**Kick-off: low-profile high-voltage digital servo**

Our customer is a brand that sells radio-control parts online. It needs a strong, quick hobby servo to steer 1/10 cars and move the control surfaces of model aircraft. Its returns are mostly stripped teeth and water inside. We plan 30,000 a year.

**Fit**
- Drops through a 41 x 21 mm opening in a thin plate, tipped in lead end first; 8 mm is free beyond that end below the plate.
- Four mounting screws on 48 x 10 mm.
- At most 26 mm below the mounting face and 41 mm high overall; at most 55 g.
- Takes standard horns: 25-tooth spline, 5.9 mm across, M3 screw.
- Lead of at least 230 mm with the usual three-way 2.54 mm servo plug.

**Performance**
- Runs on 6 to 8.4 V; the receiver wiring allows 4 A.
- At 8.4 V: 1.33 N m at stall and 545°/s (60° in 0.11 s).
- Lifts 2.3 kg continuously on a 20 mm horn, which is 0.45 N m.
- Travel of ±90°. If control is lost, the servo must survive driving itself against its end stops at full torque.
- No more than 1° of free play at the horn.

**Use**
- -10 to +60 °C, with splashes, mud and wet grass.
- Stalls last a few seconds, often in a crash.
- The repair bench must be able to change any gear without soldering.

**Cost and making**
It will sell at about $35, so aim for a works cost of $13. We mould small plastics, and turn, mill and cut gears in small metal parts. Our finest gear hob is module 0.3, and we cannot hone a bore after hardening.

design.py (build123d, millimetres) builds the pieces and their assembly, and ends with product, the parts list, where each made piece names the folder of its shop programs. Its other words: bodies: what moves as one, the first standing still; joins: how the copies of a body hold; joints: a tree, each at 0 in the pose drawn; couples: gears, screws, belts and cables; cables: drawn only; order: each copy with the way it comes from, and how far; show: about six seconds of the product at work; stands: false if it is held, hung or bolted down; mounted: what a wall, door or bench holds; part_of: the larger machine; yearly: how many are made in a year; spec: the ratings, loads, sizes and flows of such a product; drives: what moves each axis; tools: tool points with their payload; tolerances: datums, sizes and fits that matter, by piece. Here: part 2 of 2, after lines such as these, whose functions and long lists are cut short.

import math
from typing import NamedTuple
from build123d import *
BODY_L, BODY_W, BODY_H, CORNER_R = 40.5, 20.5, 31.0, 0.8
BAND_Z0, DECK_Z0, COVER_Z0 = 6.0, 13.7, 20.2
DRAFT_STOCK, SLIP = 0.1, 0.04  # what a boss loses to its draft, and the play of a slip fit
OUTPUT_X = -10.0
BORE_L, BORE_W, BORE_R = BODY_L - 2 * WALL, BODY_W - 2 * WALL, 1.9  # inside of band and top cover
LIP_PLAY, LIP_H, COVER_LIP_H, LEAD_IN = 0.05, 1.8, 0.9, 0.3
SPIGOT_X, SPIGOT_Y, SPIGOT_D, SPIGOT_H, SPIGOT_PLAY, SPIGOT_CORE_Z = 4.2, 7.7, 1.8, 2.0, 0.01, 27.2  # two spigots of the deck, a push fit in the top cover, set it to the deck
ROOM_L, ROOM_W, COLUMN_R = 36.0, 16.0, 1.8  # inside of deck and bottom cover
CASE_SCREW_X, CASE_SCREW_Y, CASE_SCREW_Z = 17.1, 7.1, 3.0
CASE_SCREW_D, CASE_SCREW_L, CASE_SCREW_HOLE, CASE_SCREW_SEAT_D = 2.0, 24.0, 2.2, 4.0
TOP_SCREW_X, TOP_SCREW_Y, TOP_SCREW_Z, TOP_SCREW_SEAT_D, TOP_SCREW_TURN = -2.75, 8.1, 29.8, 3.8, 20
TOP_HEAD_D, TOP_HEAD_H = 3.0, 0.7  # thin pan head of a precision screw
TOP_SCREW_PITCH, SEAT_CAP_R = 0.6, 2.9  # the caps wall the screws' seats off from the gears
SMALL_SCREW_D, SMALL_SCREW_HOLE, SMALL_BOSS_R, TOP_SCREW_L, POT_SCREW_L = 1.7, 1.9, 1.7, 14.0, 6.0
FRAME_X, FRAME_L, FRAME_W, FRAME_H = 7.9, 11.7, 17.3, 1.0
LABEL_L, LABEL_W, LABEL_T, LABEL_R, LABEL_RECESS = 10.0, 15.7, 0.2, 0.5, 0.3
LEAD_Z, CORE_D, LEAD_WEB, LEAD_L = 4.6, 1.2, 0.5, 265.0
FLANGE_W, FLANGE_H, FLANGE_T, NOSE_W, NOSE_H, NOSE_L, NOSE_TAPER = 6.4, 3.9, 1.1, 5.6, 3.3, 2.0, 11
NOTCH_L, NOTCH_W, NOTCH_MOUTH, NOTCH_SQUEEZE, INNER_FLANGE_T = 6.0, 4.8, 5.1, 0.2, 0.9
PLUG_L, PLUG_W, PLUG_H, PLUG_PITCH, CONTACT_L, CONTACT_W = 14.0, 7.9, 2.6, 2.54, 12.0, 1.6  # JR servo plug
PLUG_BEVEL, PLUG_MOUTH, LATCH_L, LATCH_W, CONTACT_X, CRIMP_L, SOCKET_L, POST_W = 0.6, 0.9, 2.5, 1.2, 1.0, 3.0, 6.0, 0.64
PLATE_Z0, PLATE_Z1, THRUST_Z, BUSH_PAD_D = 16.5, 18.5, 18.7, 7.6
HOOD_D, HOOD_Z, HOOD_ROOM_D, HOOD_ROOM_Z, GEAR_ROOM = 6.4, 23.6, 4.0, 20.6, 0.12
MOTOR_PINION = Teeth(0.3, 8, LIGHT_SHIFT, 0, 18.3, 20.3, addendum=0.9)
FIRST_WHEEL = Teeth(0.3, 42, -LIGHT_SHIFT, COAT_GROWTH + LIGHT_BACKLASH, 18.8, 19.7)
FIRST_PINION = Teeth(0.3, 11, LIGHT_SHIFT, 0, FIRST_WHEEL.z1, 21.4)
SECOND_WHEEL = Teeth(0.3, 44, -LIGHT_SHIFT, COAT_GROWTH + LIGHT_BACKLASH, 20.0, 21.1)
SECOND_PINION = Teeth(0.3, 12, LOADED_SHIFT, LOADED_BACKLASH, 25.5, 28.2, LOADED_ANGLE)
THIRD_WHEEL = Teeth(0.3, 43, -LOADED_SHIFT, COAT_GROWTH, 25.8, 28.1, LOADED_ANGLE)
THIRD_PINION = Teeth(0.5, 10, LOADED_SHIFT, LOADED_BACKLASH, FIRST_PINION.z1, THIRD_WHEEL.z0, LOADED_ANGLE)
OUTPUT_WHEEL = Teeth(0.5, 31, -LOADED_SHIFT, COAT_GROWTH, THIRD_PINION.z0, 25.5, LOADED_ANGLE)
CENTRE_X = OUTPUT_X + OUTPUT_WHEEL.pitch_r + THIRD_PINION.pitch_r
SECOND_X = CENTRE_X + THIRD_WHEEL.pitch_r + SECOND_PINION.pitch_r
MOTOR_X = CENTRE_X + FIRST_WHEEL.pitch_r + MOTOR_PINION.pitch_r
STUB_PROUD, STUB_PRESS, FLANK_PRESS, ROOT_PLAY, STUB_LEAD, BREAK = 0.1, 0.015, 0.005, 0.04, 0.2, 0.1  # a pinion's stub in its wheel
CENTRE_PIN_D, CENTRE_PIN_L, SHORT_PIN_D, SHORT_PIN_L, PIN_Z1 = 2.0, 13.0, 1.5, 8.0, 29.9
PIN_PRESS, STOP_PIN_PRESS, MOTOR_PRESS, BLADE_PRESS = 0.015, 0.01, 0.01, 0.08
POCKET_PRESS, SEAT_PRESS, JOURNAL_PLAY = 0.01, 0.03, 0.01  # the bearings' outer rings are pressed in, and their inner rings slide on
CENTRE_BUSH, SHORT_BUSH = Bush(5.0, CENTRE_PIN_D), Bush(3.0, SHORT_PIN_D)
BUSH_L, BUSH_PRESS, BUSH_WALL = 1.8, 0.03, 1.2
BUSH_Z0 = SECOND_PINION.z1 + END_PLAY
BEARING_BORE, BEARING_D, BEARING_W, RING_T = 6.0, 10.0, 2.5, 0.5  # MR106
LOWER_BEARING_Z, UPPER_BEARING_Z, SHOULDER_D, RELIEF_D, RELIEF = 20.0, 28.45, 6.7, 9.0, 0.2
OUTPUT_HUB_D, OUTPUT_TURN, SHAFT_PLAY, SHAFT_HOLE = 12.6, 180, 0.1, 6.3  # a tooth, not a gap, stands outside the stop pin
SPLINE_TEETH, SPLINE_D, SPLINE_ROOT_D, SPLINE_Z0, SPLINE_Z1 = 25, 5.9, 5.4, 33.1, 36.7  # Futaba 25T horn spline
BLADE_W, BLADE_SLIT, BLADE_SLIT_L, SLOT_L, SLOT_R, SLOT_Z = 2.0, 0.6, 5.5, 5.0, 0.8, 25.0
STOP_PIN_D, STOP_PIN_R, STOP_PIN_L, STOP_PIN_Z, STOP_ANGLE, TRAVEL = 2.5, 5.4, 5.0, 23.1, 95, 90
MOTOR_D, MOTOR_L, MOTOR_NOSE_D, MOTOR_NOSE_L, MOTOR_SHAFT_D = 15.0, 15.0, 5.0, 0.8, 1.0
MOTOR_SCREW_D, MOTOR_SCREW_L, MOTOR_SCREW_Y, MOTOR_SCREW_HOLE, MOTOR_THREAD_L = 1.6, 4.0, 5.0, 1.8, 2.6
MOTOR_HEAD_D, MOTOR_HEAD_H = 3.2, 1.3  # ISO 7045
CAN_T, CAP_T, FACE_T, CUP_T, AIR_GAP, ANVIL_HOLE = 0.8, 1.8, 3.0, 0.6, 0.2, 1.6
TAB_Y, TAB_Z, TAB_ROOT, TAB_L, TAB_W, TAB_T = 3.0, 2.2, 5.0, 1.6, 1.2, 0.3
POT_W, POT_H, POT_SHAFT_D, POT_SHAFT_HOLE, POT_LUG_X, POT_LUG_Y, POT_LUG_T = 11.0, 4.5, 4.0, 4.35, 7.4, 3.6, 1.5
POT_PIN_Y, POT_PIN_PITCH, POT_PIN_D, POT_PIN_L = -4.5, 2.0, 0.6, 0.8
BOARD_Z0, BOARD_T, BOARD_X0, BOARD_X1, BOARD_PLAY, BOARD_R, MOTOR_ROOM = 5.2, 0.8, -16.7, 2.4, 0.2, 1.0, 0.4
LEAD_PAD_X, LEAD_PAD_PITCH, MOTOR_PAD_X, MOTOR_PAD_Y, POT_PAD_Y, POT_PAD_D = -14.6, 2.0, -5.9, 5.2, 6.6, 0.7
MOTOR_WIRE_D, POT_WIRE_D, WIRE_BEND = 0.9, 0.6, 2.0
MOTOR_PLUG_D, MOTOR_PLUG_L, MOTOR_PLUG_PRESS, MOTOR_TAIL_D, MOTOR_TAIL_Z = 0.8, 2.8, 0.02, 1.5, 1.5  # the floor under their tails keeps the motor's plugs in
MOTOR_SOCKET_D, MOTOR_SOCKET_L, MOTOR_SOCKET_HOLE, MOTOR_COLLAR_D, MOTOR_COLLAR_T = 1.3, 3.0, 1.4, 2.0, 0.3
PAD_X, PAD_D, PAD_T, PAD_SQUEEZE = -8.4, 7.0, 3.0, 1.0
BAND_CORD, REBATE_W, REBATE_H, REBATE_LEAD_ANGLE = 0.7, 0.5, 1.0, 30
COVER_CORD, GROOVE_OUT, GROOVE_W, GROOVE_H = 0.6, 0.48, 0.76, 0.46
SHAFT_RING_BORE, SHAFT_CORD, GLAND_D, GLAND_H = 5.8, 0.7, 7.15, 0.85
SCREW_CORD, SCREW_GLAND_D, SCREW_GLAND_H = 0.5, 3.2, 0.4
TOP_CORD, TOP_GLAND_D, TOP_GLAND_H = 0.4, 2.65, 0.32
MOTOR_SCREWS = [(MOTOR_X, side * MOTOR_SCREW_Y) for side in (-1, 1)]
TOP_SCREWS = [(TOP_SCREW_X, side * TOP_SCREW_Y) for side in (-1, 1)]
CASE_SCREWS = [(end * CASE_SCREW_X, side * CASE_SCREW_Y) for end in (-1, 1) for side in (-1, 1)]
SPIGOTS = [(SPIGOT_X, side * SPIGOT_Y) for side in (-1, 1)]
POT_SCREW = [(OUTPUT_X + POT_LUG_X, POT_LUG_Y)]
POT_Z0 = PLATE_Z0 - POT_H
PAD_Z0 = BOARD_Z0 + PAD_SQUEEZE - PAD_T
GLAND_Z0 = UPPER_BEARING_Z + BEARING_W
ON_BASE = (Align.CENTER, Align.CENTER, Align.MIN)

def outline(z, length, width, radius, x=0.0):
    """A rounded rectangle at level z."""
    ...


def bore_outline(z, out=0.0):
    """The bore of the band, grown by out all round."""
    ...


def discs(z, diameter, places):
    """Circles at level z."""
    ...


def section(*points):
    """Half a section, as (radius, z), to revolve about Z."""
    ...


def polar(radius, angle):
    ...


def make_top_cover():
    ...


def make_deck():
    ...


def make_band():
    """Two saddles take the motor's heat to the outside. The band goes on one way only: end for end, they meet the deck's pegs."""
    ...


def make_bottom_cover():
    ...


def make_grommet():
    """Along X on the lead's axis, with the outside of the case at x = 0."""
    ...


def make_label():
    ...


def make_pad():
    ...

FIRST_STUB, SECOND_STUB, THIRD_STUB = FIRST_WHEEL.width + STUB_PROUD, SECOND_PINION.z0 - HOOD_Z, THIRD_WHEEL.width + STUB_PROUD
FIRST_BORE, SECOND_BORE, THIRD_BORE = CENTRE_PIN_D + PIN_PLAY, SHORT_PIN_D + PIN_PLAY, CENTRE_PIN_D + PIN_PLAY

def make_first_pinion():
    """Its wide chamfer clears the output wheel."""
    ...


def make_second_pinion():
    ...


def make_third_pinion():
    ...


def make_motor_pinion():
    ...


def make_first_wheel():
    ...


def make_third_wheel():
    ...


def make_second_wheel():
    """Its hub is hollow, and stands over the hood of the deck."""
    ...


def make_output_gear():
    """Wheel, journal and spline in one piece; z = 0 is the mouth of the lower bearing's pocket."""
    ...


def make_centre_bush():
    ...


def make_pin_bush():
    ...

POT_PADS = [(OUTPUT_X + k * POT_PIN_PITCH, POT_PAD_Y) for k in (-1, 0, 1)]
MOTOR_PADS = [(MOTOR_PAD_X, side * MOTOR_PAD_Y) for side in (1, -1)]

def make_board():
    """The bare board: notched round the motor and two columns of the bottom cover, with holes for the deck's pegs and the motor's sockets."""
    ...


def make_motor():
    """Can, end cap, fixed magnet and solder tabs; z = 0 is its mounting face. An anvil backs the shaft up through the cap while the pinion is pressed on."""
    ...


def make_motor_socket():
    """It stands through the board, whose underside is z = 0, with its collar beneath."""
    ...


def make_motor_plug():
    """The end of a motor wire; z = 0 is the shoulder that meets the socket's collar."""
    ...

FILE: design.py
def make_rotor():
    """Shaft, commutator disc and cup winding."""
    cup, foot, shaft, top = MOTOR_D / 2 - CAN_T - AIR_GAP, CAP_T + AIR_GAP - MOTOR_L, MOTOR_SHAFT_D / 2, MOTOR_PINION.z1 - PLATE_Z0
    with BuildPart() as rotor:
        revolve(section((0, foot), (cup, foot), (cup, -FACE_T - AIR_GAP), (cup - CUP_T, -FACE_T - AIR_GAP), (cup - CUP_T, foot + CUP_T + 2 * AIR_GAP),
                        (shaft, foot + CUP_T + 2 * AIR_GAP), (shaft, top - BREAK), (shaft - BREAK, top), (0, top)), Axis.Z)
    return rotor.part


def make_potentiometer():
    with BuildPart() as body:
        extrude(outline(0, POT_W, POT_W, CORNER_R), POT_H)
        with BuildSketch():
            SlotCenterPoint((POT_LUG_X / 2, POT_LUG_Y), (POT_LUG_X, POT_LUG_Y), 2 * SMALL_BOSS_R)
            with Locations((POT_LUG_X, POT_LUG_Y)):
                Circle(SMALL_SCREW_HOLE / 2, mode=Mode.SUBTRACT)
        extrude(amount=POT_LUG_T)
        extrude(discs(0, POT_PIN_D, [(x - OUTPUT_X, POT_PIN_Y) for x, _ in POT_PADS]), -POT_PIN_L)
        extrude(discs(POT_LUG_T, POT_SHAFT_D + SLIP, [(0, 0)]), POT_H, mode=Mode.SUBTRACT)
    return body.part


def make_potentiometer_shaft():
    """Its blade is slit, so that it springs in the output gear's slot: it turns without backlash, and slides endwise at about 2 N."""
    blade_z, top = LOWER_BEARING_Z + BEARING_W - POT_Z0, SLOT_Z - RELIEF - POT_Z0
    with BuildPart() as shaft:
        extrude(discs(POT_LUG_T, POT_SHAFT_D, [(0, 0)]), top - POT_LUG_T)
        with BuildSketch(Plane.XY.offset(blade_z)):
            with GridLocations(1, POT_SHAFT_D + BLADE_W, 1, 2):
                Rectangle(POT_SHAFT_D, POT_SHAFT_D)
        extrude(amount=top - blade_z, mode=Mode.SUBTRACT)
        chamfer(shaft.faces().sort_by(Axis.Z)[-1].edges(), LEAD_IN)
        with Locations((0, 0, top - BLADE_SLIT_L)):
            Box(POT_SHAFT_D, BLADE_SLIT, BLADE_SLIT_L, align=ON_BASE, mode=Mode.SUBTRACT)
    return shaft.part


def bearing_ring(inner_d, outer_d):
    with BuildPart() as ring:
        Cylinder(outer_d / 2, BEARING_W, align=ON_BASE)
        Cylinder(inner_d / 2, BEARING_W, align=ON_BASE, mode=Mode.SUBTRACT)
        chamfer(ring.edges().filter_by(GeomType.CIRCLE), 1.5 * BREAK)
    return ring.part


def make_inner_ring():
    return bearing_ring(BEARING_BORE, BEARING_BORE + 2 * RING_T)


def make_outer_ring():
    return bearing_ring(BEARING_BORE + 2 * RING_T + SLIP, BEARING_D)


def make_pin(diameter, length):
    with BuildPart() as pin:
        Cylinder(diameter / 2, length, align=ON_BASE)
        chamfer(pin.edges().filter_by(GeomType.CIRCLE), diameter / 10)
    return pin.part


def make_screw(d, length, head_d, head_h, point):
    """Pan head with a cross recess; its bearing face is z = 0."""
    with BuildPart() as screw:
        with BuildSketch(Plane.XZ):
            with BuildLine():
                tip = max(d / 2 - point, d / 10)
                Polyline((0.3 * head_d, head_h), (0, head_h), (0, -length), (tip, -length), (d / 2, point - length), (d / 2, 0), (head_d / 2, 0), (head_d / 2, head_h / 2))
                TangentArc((head_d / 2, head_h / 2), (0.3 * head_d, head_h), tangent=(0, 1))
            make_face()
        revolve(axis=Axis.Z)
        with BuildSketch(Plane.XZ) as wing:
            Polygon((-0.28 * head_d, head_h), (-0.1 * head_d, 0.3 * head_h), (0.1 * head_d, 0.3 * head_h), (0.28 * head_d, head_h), align=None)
        for turn in (0, 90):
            extrude(wing.sketch.rotate(Axis.Z, turn), d / 8, both=True, mode=Mode.SUBTRACT)
    return screw.part


def make_tapping_screw(d, length):
    return make_screw(d, length, round(1.9 * d, 1), 0.83 * d, 0.8 * d)


def make_o_ring(bore, cord):
    with BuildPart() as ring:
        Torus((bore + cord) / 2, cord / 2)
    return ring.part


def make_seam_ring(out, cord):
    """An O-ring as it lies in a seam of the case."""
    with BuildPart() as ring:
        with BuildSketch(Plane.YZ):
            with Locations((BORE_W / 2 + out, 0)):
                Circle(cord / 2)
        sweep(path=bore_outline(0, out).wire())
    return ring.part


def make_plug():
    """Along X from the end that the lead enters; two bevelled edges key it."""
    with BuildPart() as plug:
        Box(PLUG_L, PLUG_W, PLUG_H, align=(Align.MIN, Align.CENTER, Align.CENTER))
        chamfer(plug.edges().filter_by(Axis.X).group_by(Axis.Z)[-1], PLUG_BEVEL)
        with GridLocations(1, PLUG_PITCH, 1, 3):
            Box(CONTACT_X + CONTACT_L, CONTACT_W, CONTACT_W, align=(Align.MIN, Align.CENTER, Align.CENTER), mode=Mode.SUBTRACT)
            Box(PLUG_L, PLUG_MOUTH, PLUG_MOUTH, align=(Align.MIN, Align.CENTER, Align.CENTER), mode=Mode.SUBTRACT)
        with Locations((PLUG_L / 2, 0, 0)):
            with GridLocations(1, PLUG_PITCH, 1, 3):
                Box(LATCH_L, LATCH_W, PLUG_H, align=ON_BASE, mode=Mode.SUBTRACT)
    return plug.part


def make_contact():
    with BuildPart() as contact:
        Box(CONTACT_L, CONTACT_W, CONTACT_W, align=(Align.MIN, Align.CENTER, Align.CENTER))
        Box(CRIMP_L, CORE_D, CORE_D, align=(Align.MIN, Align.CENTER, Align.CENTER), mode=Mode.SUBTRACT)
        with Locations((CONTACT_L, 0, 0)):
            Box(SOCKET_L, POST_W, POST_W, align=(Align.MAX, Align.CENTER, Align.CENTER), mode=Mode.SUBTRACT)
    return contact.part


def meshed(wheel, wheel_turn, toward, its_driver):
    """The turn of a pinion that lies in the direction toward from its wheel, with their teeth in mesh."""
    return (toward + 180 + 180 / its_driver.count + (toward - wheel_turn) * wheel.count / its_driver.count) % (360 / its_driver.count)


THIRD_TURN = meshed(OUTPUT_WHEEL, OUTPUT_TURN, 0, THIRD_PINION)
SECOND_TURN = meshed(THIRD_WHEEL, THIRD_TURN, 0, SECOND_PINION)
FIRST_TURN = meshed(SECOND_WHEEL, SECOND_TURN, 180, FIRST_PINION)
MOTOR_TURN = meshed(FIRST_WHEEL, FIRST_TURN, 0, MOTOR_PINION)

COIL_X, COIL_TURNS, COIL_TAIL, PLUG_X = -60.0, 3.5, 14.5, -44.5
COIL_R = (LEAD_L - PLUG_L - COIL_TAIL + COIL_X + BODY_L / 2) / (2 * math.pi * COIL_TURNS)
PLUG_PLACE = Location((PLUG_X, BODY_W / 2, PLUG_H / 2), (0, 0, -90))


def lead_core(k, colour):
    """Core k of the flat lead (1 ground, 0 supply, -1 signal), from its pad under the board to its contact in the plug."""
    out, quarters = [-1, 0, 0], round(4 * COIL_TURNS)
    way = [([LEAD_PAD_X + 1, k * LEAD_PAD_PITCH * 0.9, LEAD_Z], out)]
    way += [([x, k * CORE_D, LEAD_Z], out) for x in (INNER_FLANGE_T - ROOM_L / 2, -BODY_L / 2 - FLANGE_T - NOSE_L)]
    for n in range(quarters + 1):
        across, along = polar(1, -(n + 1) * math.pi / 2)
        radius, z = COIL_R - k * CORE_D, CORE_D * (0.5 + (quarters - n) / 4)
        way.append(([COIL_X + radius * across, COIL_R + radius * along, z], [along, -across, 0]))
    way += [([PLUG_X - k * PLUG_PITCH, BODY_W / 2 - depth, PLUG_H / 2], [0, -1, 0]) for depth in (0, 3.5)]
    return wire(CORE_D, colour, *way)


def pot_wire(x, y, colour):
    """It crosses over the board, which leaves slack to draw the board out."""
    pin_z, pad_z = POT_Z0 - POT_PIN_L, BOARD_Z0 + BOARD_T
    return wire(POT_WIRE_D, colour, ([x, POT_PIN_Y, pin_z], [0, 0, -1]), ([x, POT_PIN_Y + WIRE_BEND, pin_z - WIRE_BEND], [0, 1, 0]),
                ([x, y - WIRE_BEND, pad_z + WIRE_BEND], [0, 1, 0]), ([x, y, pad_z], [0, 0, -1]))


def wire(d, colour, *way):
    return {"d": d, "finish": colour + " plastic", "through": [["case", *point] for point in way]}


if __name__ == "__main__":
    centre_bush, inner_ring, outer_ring, contact = make_centre_bush(), make_inner_ring(), make_outer_ring(), make_contact()
    case_screw, top_screw = make_tapping_screw(CASE_SCREW_D, CASE_SCREW_L), make_screw(SMALL_SCREW_D, TOP_SCREW_L, TOP_HEAD_D, TOP_HEAD_H, LEAD_IN)
    motor_screw = make_screw(MOTOR_SCREW_D, MOTOR_SCREW_L, MOTOR_HEAD_D, MOTOR_HEAD_H, RELIEF)
    band_ring = make_seam_ring((REBATE_W - LIP_PLAY) / 2, BAND_CORD)
    screw_ring, top_ring = make_o_ring(CASE_SCREW_D, SCREW_CORD), make_o_ring(SMALL_SCREW_D, TOP_CORD)
    motor_socket, motor_plug = make_motor_socket(), make_motor_plug()
    assembly = Compound(children=[
        Location((0, 0, 0)) * make_deck(),  # Gear deck-1
        Location((0, 0, 0)) * make_top_cover(),  # Top cover-1
        Location((0, 0, BAND_Z0)) * make_band(),  # Band-1
        Location((0, 0, 0)) * make_bottom_cover(),  # Bottom cover-1
        Location((FRAME_X, 0, BODY_H + FRAME_H - LABEL_RECESS)) * make_label(),  # Label-1
        Location((-BODY_L / 2, 0, LEAD_Z)) * make_grommet(),  # Grommet-1
        Location((OUTPUT_X, 0, LOWER_BEARING_Z)) * make_output_gear(),  # Output gear-1
        Location((OUTPUT_X - STOP_PIN_R, 0, STOP_PIN_Z)) * make_pin(STOP_PIN_D, STOP_PIN_L),  # Stop pin-1
        *[Location((OUTPUT_X, 0, z)) * inner_ring for z in (LOWER_BEARING_Z, UPPER_BEARING_Z)],  # Bearing inner ring
        *[Location((OUTPUT_X, 0, z)) * outer_ring for z in (LOWER_BEARING_Z, UPPER_BEARING_Z)],  # Bearing outer ring
        Location((CENTRE_X, 0, THIRD_WHEEL.z0), (0, 0, THIRD_TURN)) * make_third_wheel(),  # Third wheel-1
        Location((CENTRE_X, 0, THIRD_WHEEL.z0 + THIRD_STUB), (180, 0, -THIRD_TURN)) * make_third_pinion(),  # Third pinion-1
        Location((SECOND_X, 0, SECOND_WHEEL.z0), (0, 0, SECOND_TURN)) * make_second_wheel(),  # Second wheel-1
        Location((SECOND_X, 0, HOOD_Z), (0, 0, SECOND_TURN)) * make_second_pinion(),  # Second pinion-1
        Location((CENTRE_X, 0, FIRST_WHEEL.z0), (0, 0, FIRST_TURN)) * make_first_wheel(),  # First wheel-1
        Location((CENTRE_X, 0, THRUST_Z), (0, 0, FIRST_TURN)) * make_first_pinion(),  # First pinion-1
        Location((MOTOR_X, 0, MOTOR_PINION.z0), (0, 0, MOTOR_TURN)) * make_motor_pinion(),  # Motor pinion-1
        Location((CENTRE_X, 0, PIN_Z1 - CENTRE_PIN_L)) * make_pin(CENTRE_PIN_D, CENTRE_PIN_L),  # Centre pin-1
        Location((SECOND_X, 0, PIN_Z1 - SHORT_PIN_L)) * make_pin(SHORT_PIN_D, SHORT_PIN_L),  # Short pin-1
        Location((CENTRE_X, 0, THRUST_Z), (180, 0, 0)) * centre_bush,  # Centre bush-1
        Location((CENTRE_X, 0, BUSH_Z0)) * centre_bush,  # Centre bush-2
        Location((SECOND_X, 0, BUSH_Z0)) * make_pin_bush(),  # Pin bush-1
        Location((MOTOR_X, 0, PLATE_Z0)) * make_motor(),  # Motor-1
        Location((MOTOR_X, 0, PLATE_Z0)) * make_rotor(),  # Motor rotor-1
        Location((OUTPUT_X, 0, POT_Z0)) * make_potentiometer(),  # Potentiometer-1
        Location((OUTPUT_X, 0, POT_Z0)) * make_potentiometer_shaft(),  # Potentiometer shaft-1
        Location((0, 0, BOARD_Z0)) * make_board(),  # Control board-1
        *[Location((x, y, BOARD_Z0)) * motor_socket for x, y in MOTOR_PADS],  # Motor socket
        *[Location((x, y, BOARD_Z0 - MOTOR_COLLAR_T)) * motor_plug for x, y in MOTOR_PADS],  # Motor plug
        Location((PAD_X, 0, PAD_Z0)) * make_pad(),  # Insulating pad-1
        *[Location((x, y, TOP_SCREW_Z), (0, 0, TOP_SCREW_TURN)) * top_screw for x, y in TOP_SCREWS],  # Top screw
        *[Location((x, y, CASE_SCREW_Z), (180, 0, 0)) * case_screw for x, y in CASE_SCREWS],  # Case screw
        *[Location((x, y, PLATE_Z1)) * motor_screw for x, y in MOTOR_SCREWS],  # Motor screw, thread lock
        Location((*POT_SCREW[0], POT_Z0), (180, 0, 0)) * make_tapping_screw(SMALL_SCREW_D, POT_SCREW_L),  # Potentiometer screw-1
        Location((OUTPUT_X, 0, GLAND_Z0 + GLAND_H / 2)) * make_o_ring(SHAFT_RING_BORE, SHAFT_CORD),  # Shaft seal-1
        Location((0, 0, COVER_Z0 - GROOVE_H / 2)) * make_seam_ring(GROOVE_OUT, COVER_CORD),  # Cover seal-1
        *[Location((0, 0, z)) * band_ring for z in (BAND_Z0 + REBATE_H / 2, DECK_Z0 - REBATE_H / 2)],  # Band seal
        *[Location((x, y, CASE_SCREW_Z + SCREW_GLAND_H / 2)) * screw_ring for x, y in CASE_SCREWS],  # Screw seal
        *[Location((x, y, TOP_SCREW_Z - TOP_GLAND_H / 2)) * top_ring for x, y in TOP_SCREWS],  # Top screw seal
        PLUG_PLACE * make_plug(),  # Plug-1
        *[PLUG_PLACE * Location((CONTACT_X, k * PLUG_PITCH, 0)) * contact for k in (-1, 0, 1)],  # Plug contact
    ])

VOLTS, STALL_AMPS, STALL_TORQUE, RATED_TORQUE, SPEED = 8.4, 3.5, 1.33, 0.45, 545
SEAT_POSITION = 0.02  # across the zone in which a seat's axis lies
UP, DOWN = [0, 0, 1], [0, 0, -1]
BLACK_NYLON = {"material": "PA6-GF30", "finish": "#1e1e20 plastic"}
HARD_ANODISED = {"material": "aluminium 7075-T6", "finish": "#b4b4b2 anodised aluminium"}
PINION_STEEL = {"material": "alloy steel 42CrMo4", "finish": "blackened steel"}
MOTOR_UNIT = "coreless DC motor 1515, 8.4 V 3.5 A, 27000 rpm, 10 mN m at stall, with suppression varistor"
POT_UNIT = "servo potentiometer 5 kOhm, 11 mm, 220 degrees"
BEARING_UNIT = "ball bearing MR106 6x10x2.5"
PLUG_UNIT = "JR servo plug, 3 way, 2.54 pitch, with crimp contacts"
MOTOR_PLUG_UNIT = "turned plug and board socket, 0.8 mm pin, 4 A"


def hinge(name, x, z):
    return {"name": name, "type": "hinge", "on": "case", "moves": name, "at": [x, 0, z], "axis": UP}


def mesh(follows, drive, driver, wheel, between):
    return {"follows": follows, "drive": drive, "ratio": -wheel.count / driver.count, "between": between}


def dowel(diameter, length):
    grams = round(7.8e-3 * math.pi * diameter ** 2 / 4 * length, 2)
    return {"bought": f"hardened and ground dowel pin, {diameter:g} h5 x {length:g}", "finish": "steel", "material": "bearing steel 100Cr6", "grams": grams}


def fit(z, diameter, size, position=0.01, x=0.0, y=0.0):
    """A round feature, toleranced on its size as drawn."""
    return {"at": [x, y, z], "d": round(diameter, 3), "size": size, "position": position}


def notch_fit(its_pinion, z):
    """With the stub at h6, this is 0.01 to 0.03 tight."""
    return {"features": [fit(z, 2 * (its_pinion.pitch_r - STUB_PRESS), "H7", 0.02)]}


def pinion_fits(teeth, stub, bore):
    return {"features": [fit(stub / 2, 2 * teeth.pitch_r, "h6"), fit(stub / 2, bore, "js8")]}


def bush_fits(size):
    return {"features": [fit(BUSH_L / 2, size.bore, "js6")]}


def copies(name, count):
    return [f"{name}-{n + 1}" for n in range(count)]


product = {
    "name": "Low-profile digital high-voltage hobby servo",
    "yearly": 30000,
    "pieces": {
        "Top cover": {"folder": "top_cover", **BLACK_NYLON},
        "Gear deck": {"folder": "gear_deck", **BLACK_NYLON},
        "Band": {"folder": "band", "material": "aluminium 6063-T6", "finish": "#e02a1c anodised aluminium"},
        "Bottom cover": {"folder": "bottom_cover", **BLACK_NYLON},
        "Label": {"folder": "label", "material": "PET", "finish": "#b8183a plastic"},
        "Grommet": {"folder": "grommet", "material": "rubber NBR", "finish": "black rubber"},
        "Output gear": {"folder": "output_gear", **HARD_ANODISED},
        "Third wheel": {"folder": "third_wheel", **HARD_ANODISED},
        "Third pinion": {"folder": "third_pinion", **PINION_STEEL},
        "Second wheel": {"folder": "second_wheel", **HARD_ANODISED},
        "Second pinion": {"folder": "second_pinion", **PINION_STEEL},
        "First wheel": {"folder": "first_wheel", **HARD_ANODISED},
        "First pinion": {"folder": "first_pinion", **PINION_STEEL},
        "Motor pinion": {"folder": "motor_pinion", **PINION_STEEL},
        "Centre bush": {"folder": "centre_bush", "material": "brass C360", "finish": "brass"},
        "Pin bush": {"folder": "pin_bush", "material": "brass C360", "finish": "brass"},
        "Control board": {"folder": "control_board", "material": "FR4", "finish": "green plastic"},
        "Insulating pad": {"folder": "insulating_pad", "material": "foam", "finish": "dark grey foam"},
        "Motor": {"bought": MOTOR_UNIT, "finish": "steel", "material": "steel", "grams": 11.5,
                  "threads": [{"male": False, "d": MOTOR_SCREW_D, "pitch": 0.35, "from": [0, y, 0], "to": [0, y, -MOTOR_THREAD_L]} for _, y in MOTOR_SCREWS]},
        "Motor rotor": {"bought": MOTOR_UNIT, "finish": "copper", "material": "steel", "grams": 1.8},
        "Potentiometer": {"bought": POT_UNIT, "finish": "#23407a plastic", "material": "PBT-GF30", "grams": 1.0},
        "Potentiometer shaft": {"bought": POT_UNIT, "finish": "white plastic", "material": "acetal (POM)", "grams": 0.2},
        "Bearing inner ring": {"bought": BEARING_UNIT, "finish": "steel", "material": "bearing steel 100Cr6", "grams": 0.18},
        "Bearing outer ring": {"bought": BEARING_UNIT, "finish": "steel", "material": "bearing steel 100Cr6", "grams": 0.42},
        "Centre pin": dowel(CENTRE_PIN_D, CENTRE_PIN_L),
        "Short pin": dowel(SHORT_PIN_D, SHORT_PIN_L),
        "Stop pin": dowel(STOP_PIN_D, STOP_PIN_L),
        "Top screw": {"bought": "thread-forming precision screw 1.7 x 14, thin pan head, cross recess", "finish": "blackened steel", "material": "steel", "grams": 0.25,
                      "threads": [{"male": True, "d": SMALL_SCREW_D, "pitch": -TOP_SCREW_PITCH, "from": [0, 0, 0], "to": [0, 0, -TOP_SCREW_L]}]},
        "Case screw": {"bought": "TAPPING 2x24"},
        "Motor screw, thread lock": {"bought": "ISO7045 M1.6x4"},
        "Potentiometer screw": {"bought": "TAPPING 1.7x6"},
        "Shaft seal": {"bought": "ORING 5.8x0.7", "material": "rubber NBR"},
        "Screw seal": {"bought": "ORING 2x0.5", "material": "rubber NBR"},
        "Top screw seal": {"bought": "ORING 1.7x0.4", "material": "rubber NBR"},
        "Cover seal": {"bought": "O-ring 35 x 0.6 NBR", "material": "rubber NBR", "finish": "black rubber", "grams": 0.04},
        "Band seal": {"bought": "O-ring 34 x 0.7 NBR", "material": "rubber NBR", "finish": "black rubber", "grams": 0.05},
        "Plug": {"bought": PLUG_UNIT, "material": "PA6", "finish": "black plastic", "grams": 0.25},
        "Plug contact": {"bought": PLUG_UNIT, "material": "phosphor bronze", "finish": "gold", "grams": 0.08},
        "Motor socket": {"bought": MOTOR_PLUG_UNIT, "material": "brass C360", "finish": "gold", "grams": 0.03},
        "Motor plug": {"bought": MOTOR_PLUG_UNIT, "material": "brass C360", "finish": "gold", "grams": 0.06},
    },
    "bodies": {
        "case": ["Gear deck-1"],
        "output": ["Output gear-1", "Stop pin-1", "Bearing outer ring-1", "Bearing inner ring-2", "Potentiometer shaft-1"],
        "third gear": ["Third wheel-1", "Third pinion-1"],
        "second gear": ["Second wheel-1", "Second pinion-1"],
        "first gear": ["First wheel-1", "First pinion-1"],
        "rotor": ["Motor rotor-1", "Motor pinion-1"],
    },
    "joins": [
        ["Motor pinion-1", "Motor rotor-1", "press"],  # 0.004 to 0.01 tight, in tough unhardened steel
        # Each stub's teeth stand in the notches of its wheel and carry the torque
        ["First pinion-1", "First wheel-1", "press"],
        ["Second pinion-1", "Second wheel-1", "press"],
        ["Third pinion-1", "Third wheel-1", "press"],
        ["Stop pin-1", "Output gear-1", "press"],
        ["Potentiometer shaft-1", "Output gear-1", "press"],  # the slit blade only springs against the slot's flanks
        ["Bearing outer ring-1", "Output gear-1", "press"],
        ["Bearing outer ring-2", "Top cover-1", "press"],
        # The short pin is a push fit; the centre pin stands in its two bushes, shut in by deck and cover
        ["Short pin-1", "Gear deck-1", "press"],
        ["Centre bush-1", "Gear deck-1", "press"],
        ["Centre bush-2", "Top cover-1", "press"],
        ["Pin bush-1", "Top cover-1", "press"],
        ["Control board-1", "Gear deck-1", "press"],
        # The sockets' springs grip the plugs
        ["Motor plug-1", "Motor socket-1", "press"],
        ["Motor plug-2", "Motor socket-2", "press"],
        # Label and pad are self-adhesive; the sockets are soldered to the board
        ["Label-1", "Top cover-1", "glue"],
        ["Insulating pad-1", "Bottom cover-1", "glue"],
        ["Motor socket-1", "Control board-1", "glue"],
        ["Motor socket-2", "Control board-1", "glue"],
    ],
    "joints": [
        {**hinge("output", OUTPUT_X, UPPER_BEARING_Z), "range": [-TRAVEL, TRAVEL]},  # the controller's range; the stop pin meets its blocks at STOP_ANGLE
        hinge("third gear", CENTRE_X, THIRD_WHEEL.z0),
        hinge("second gear", SECOND_X, SECOND_PINION.z0),
        hinge("first gear", CENTRE_X, FIRST_WHEEL.z1),
        hinge("rotor", MOTOR_X, PLATE_Z0),
    ],
    "couples": [
        mesh("third gear", "output", THIRD_PINION, OUTPUT_WHEEL, ["Third pinion-1", "Output gear-1"]),
        mesh("second gear", "third gear", SECOND_PINION, THIRD_WHEEL, ["Second pinion-1", "Third wheel-1"]),
        mesh("first gear", "second gear", FIRST_PINION, SECOND_WHEEL, ["First pinion-1", "Second wheel-1"]),
        mesh("rotor", "first gear", MOTOR_PINION, FIRST_WHEEL, ["Motor pinion-1", "First wheel-1"]),
    ],
    # At 6 V and full duty, motor and gearing give 1.17 N m, or 60 degrees in 0.12 s. The controller measures the supply through R12 and R13, and holds
    # the motor's mean voltage to 6.85 V (82 % duty at 8.4 V), which gives the ratings; after 2 s of stall it falls back to the lasting torque.
    # Before a reversal it shorts the motor until the output turns at less than 100 degrees a second; if a load keeps it faster,
    # it drives against the load with a lower voltage, which together with the motor's own makes 8.05 V
    "drives": [{"joint": "output", "by": ["Motor-1", "Motor rotor-1"], "rated": RATED_TORQUE, "peak": STALL_TORQUE, "speed": SPEED, "brake": False}],
    # The payload is what the lasting torque lifts on a 20 mm horn. The horn is an accessory, so the load stands on the end of the spline
    "tools": [{"on": "Output gear-1", "at": [OUTPUT_X, 0, SPLINE_Z1], "payload_kg": 2.3}],
    # Rails: VBAT, 6 to 8.4 V and 3.5 A at most, from the receiver through the plug and the lead to J1; +3V3, 10 mA, from regulator U2.
    # Motor: bridge Q1 to Q4, through the sockets M1 and two 26 AWG wires. Potentiometer: +3V3, ground and U1's converter, through the holes RV1 and three 30 AWG wires.
    # Command pulse: the lead's orange core, through J1 to U1's timer. Supply sensing: a quarter of VBAT on U1's converter. There is no brake, fan or stop button.
    "cables": [
        lead_core(1, "#6a3418"), lead_core(0, "#d8281c"), lead_core(-1, "#f59a1c"),
        *[wire(MOTOR_WIRE_D, colour, ([MOTOR_X - TAB_ROOT - TAB_L, math.copysign(TAB_Y, y), TAB_Z], [-1, 0, 0]), ([x + MOTOR_TAIL_D / 2, y, BOARD_Z0 - MOTOR_WIRE_D], [-1, 0, 0]))
          for (x, y), colour in zip(MOTOR_PADS, ("red", "blue"))],
        *[pot_wire(x, y, colour) for (x, y), colour in zip(POT_PADS, ("red", "yellow", "green"))],
    ],
    "order": [
        {"put": ["Gear deck-1"]},
        {"put": ["Centre bush-1"], "from": UP, "travel": 8},
        {"group": "motor", "steps": [{"put": ["Motor-1", "Motor rotor-1"]}, {"put": ["Motor pinion-1"], "from": UP, "travel": 5}]},
        {"put": ["@motor"], "from": DOWN, "travel": 20},
        {"put": copies("Motor screw, thread lock", 2), "from": UP, "travel": 12},
        {"put": ["Potentiometer-1", "Potentiometer shaft-1"], "from": DOWN, "travel": 25},  # with its three wires already soldered on
        {"put": ["Potentiometer screw-1"], "from": DOWN, "travel": 18},
        {"put": ["Centre pin-1", "Short pin-1"], "from": UP, "travel": 10},
        {"group": "first gear", "steps": [{"put": ["First wheel-1"]}, {"put": ["First pinion-1"], "from": UP, "travel": 4}]},
        {"put": ["@first gear"], "from": UP, "travel": 14},
        {"group": "second gear", "steps": [{"put": ["Second wheel-1"]}, {"put": ["Second pinion-1"], "from": UP, "travel": 5}]},
        {"put": ["@second gear"], "from": UP, "travel": 14},
        {"group": "output", "steps": [
            {"put": ["Output gear-1"]},
            {"put": ["Stop pin-1"], "from": UP, "travel": 15},
            {"put": ["Bearing inner ring-1", "Bearing outer ring-1"], "from": DOWN, "travel": 5}]},
        {"put": ["@output"], "from": UP, "travel": 14},  # with the potentiometer at its middle and the stop pin toward the lead
        {"group": "third gear", "steps": [{"put": ["Third wheel-1"]}, {"put": ["Third pinion-1"], "from": DOWN, "travel": 5}]},
        {"put": ["@third gear"], "from": UP, "travel": 18},
        {"put": ["Cover seal-1"], "from": UP, "travel": 20},
        # The upper bearing is pressed into the cover by its outer ring, and then slides over the shaft
        {"group": "top", "steps": [
            {"put": ["Top cover-1"]},
            {"put": ["Centre bush-2", "Pin bush-1"], "from": DOWN, "travel": 14},
            {"put": ["Shaft seal-1"], "from": DOWN, "travel": 14},
            {"put": ["Bearing inner ring-2", "Bearing outer ring-2"], "from": DOWN, "travel": 14}]},
        {"put": ["@top"], "from": UP, "travel": 20},
        {"put": copies("Top screw seal", 2), "from": UP, "travel": 6},
        {"put": copies("Top screw", 2), "from": UP, "travel": 24},
        {"put": ["Band seal-2"], "from": DOWN, "travel": 16},
        {"put": ["Band-1"], "from": DOWN, "travel": 16},
        # The lower seal is stretched over the cover's lip and the grommet's tongue
        {"group": "bottom", "steps": [
            {"put": ["Bottom cover-1"]},
            {"put": ["Insulating pad-1"], "from": UP, "travel": 8},
            {"put": ["Grommet-1"], "from": UP, "travel": 8},
            {"put": ["Band seal-1"], "from": UP, "travel": 6},
            {"put": copies("Screw seal", 4), "from": DOWN, "travel": 6}]},
        # The lead is threaded through the grommet, and its cores and the potentiometer's wires are soldered; the board goes on its pegs,
        # the motor's wires are plugged in, and the cover slides up the lead
        {"group": "board", "steps": [{"put": ["Control board-1"]}, {"put": copies("Motor socket", 2), "from": DOWN, "travel": 5}]},
        {"put": ["@board"], "from": DOWN, "travel": 8},
        {"put": copies("Motor plug", 2), "from": DOWN, "travel": 6},
        {"put": ["@bottom"], "from": DOWN, "travel": 12},

        {"put": copies("Case screw", 4), "from": DOWN, "travel": 28},
        {"put": ["Label-1"], "from": UP, "travel": 8},
        {"put": ["Plug-1", *copies("Plug contact", 3)], "from": UP, "travel": 40},  # it comes crimped on the lead
    ],
    "show": [
        {"move": {"output": 60}, "seconds": 1},
        {"move": {"output": -60}, "seconds": 1.5},
        {"move": {"output": TRAVEL}, "seconds": 1.5},
        {"move": {"output": -TRAVEL}, "seconds": 1.5},
        {"move": {"output": 0}, "seconds": 1},
    ],
    # Deck and cover have their seats and spigots in one half of each mould, tuned on the first shots to hold the gears' centres within 0.02
    "tolerances": {
        "Gear deck": {
            "datums": [[TOP_SCREW_X + SMALL_SCREW_D - LEAD_IN, TOP_SCREW_Y, COVER_Z0], *([x + SPIGOT_D / 2, y, COVER_Z0 + 1] for x, y in SPIGOTS)],
            "features": [
                fit(LOWER_BEARING_Z + 1, BEARING_BORE - JOURNAL_PLAY, "js10", SEAT_POSITION, OUTPUT_X),
                fit(PLATE_Z1 - 1, CENTRE_BUSH.d - BUSH_PRESS, "js10", SEAT_POSITION, CENTRE_X),
                fit(HOOD_Z - 1, SHORT_PIN_D - PIN_PRESS, "js10", SEAT_POSITION, SECOND_X),
                fit(PLATE_Z0 + MOTOR_NOSE_L / 2, MOTOR_NOSE_D + SLIP, "js10", 2 * SEAT_POSITION, MOTOR_X),
                *(fit(COVER_Z0 + 1, SPIGOT_D, "js9", SEAT_POSITION, x, y) for x, y in SPIGOTS)]},
        "Top cover": {
            "datums": [[TOP_SCREW_X + SMALL_SCREW_D - LEAD_IN, TOP_SCREW_Y, COVER_Z0], *([x + (SPIGOT_D + SPIGOT_PLAY) / 2, y, COVER_Z0 + 1] for x, y in SPIGOTS)],
            "features": [
                fit(UPPER_BEARING_Z + 1, BEARING_D - SEAT_PRESS, "js10", SEAT_POSITION, OUTPUT_X),
                fit(BUSH_Z0 + 1, CENTRE_BUSH.d - BUSH_PRESS, "js10", SEAT_POSITION, CENTRE_X),
                fit(BUSH_Z0 + 1, SHORT_BUSH.d - BUSH_PRESS, "js10", SEAT_POSITION, SECOND_X),
                fit(COVER_Z0 + 1, SPIGOT_D + SPIGOT_PLAY, "js9", SEAT_POSITION, *SPIGOTS[0])]},
        "Output gear": {"features": [
            fit(BEARING_W / 2, BEARING_D - POCKET_PRESS, "js6", SEAT_POSITION),
            fit(UPPER_BEARING_Z + 1 - LOWER_BEARING_Z, BEARING_BORE - JOURNAL_PLAY, "h6", SEAT_POSITION),
            fit(STOP_PIN_Z + 1 - LOWER_BEARING_Z, STOP_PIN_D - STOP_PIN_PRESS, "js6", 0.1, -STOP_PIN_R),
            *({"at": [0, side * (BLADE_W - BLADE_PRESS) / 2, SLOT_Z - 1 - LOWER_BEARING_Z], "place": 0.015} for side in (-1, 1))]},
        "Motor pinion": {"features": [fit(MOTOR_PINION.width / 2, MOTOR_SHAFT_D - MOTOR_PRESS, "H6")]},
        "First wheel": notch_fit(FIRST_PINION, FIRST_WHEEL.width / 2), "First pinion": pinion_fits(FIRST_PINION, FIRST_STUB, FIRST_BORE),
        "Second wheel": notch_fit(SECOND_PINION, HOOD_Z + 1 - SECOND_WHEEL.z0), "Second pinion": pinion_fits(SECOND_PINION, SECOND_STUB, SECOND_BORE),
        "Third wheel": notch_fit(THIRD_PINION, THIRD_WHEEL.width / 2), "Third pinion": pinion_fits(THIRD_PINION, THIRD_STUB, THIRD_BORE),
        "Centre bush": bush_fits(CENTRE_BUSH), "Pin bush": bush_fits(SHORT_BUSH),
    },
    "stands": False,
    "mounted": ["Top cover-1"],
    "part_of": "radio-controlled model",
    "spec": {
        "grams": 46, "size": [None, None, SPLINE_Z1], "volts": VOLTS, "celsius": [-10, 60],
        "mates": [["Output gear-1", "M3"]],
        "loads": [{"joint": "output", "newton_metres": STALL_TORQUE}],
    },
}
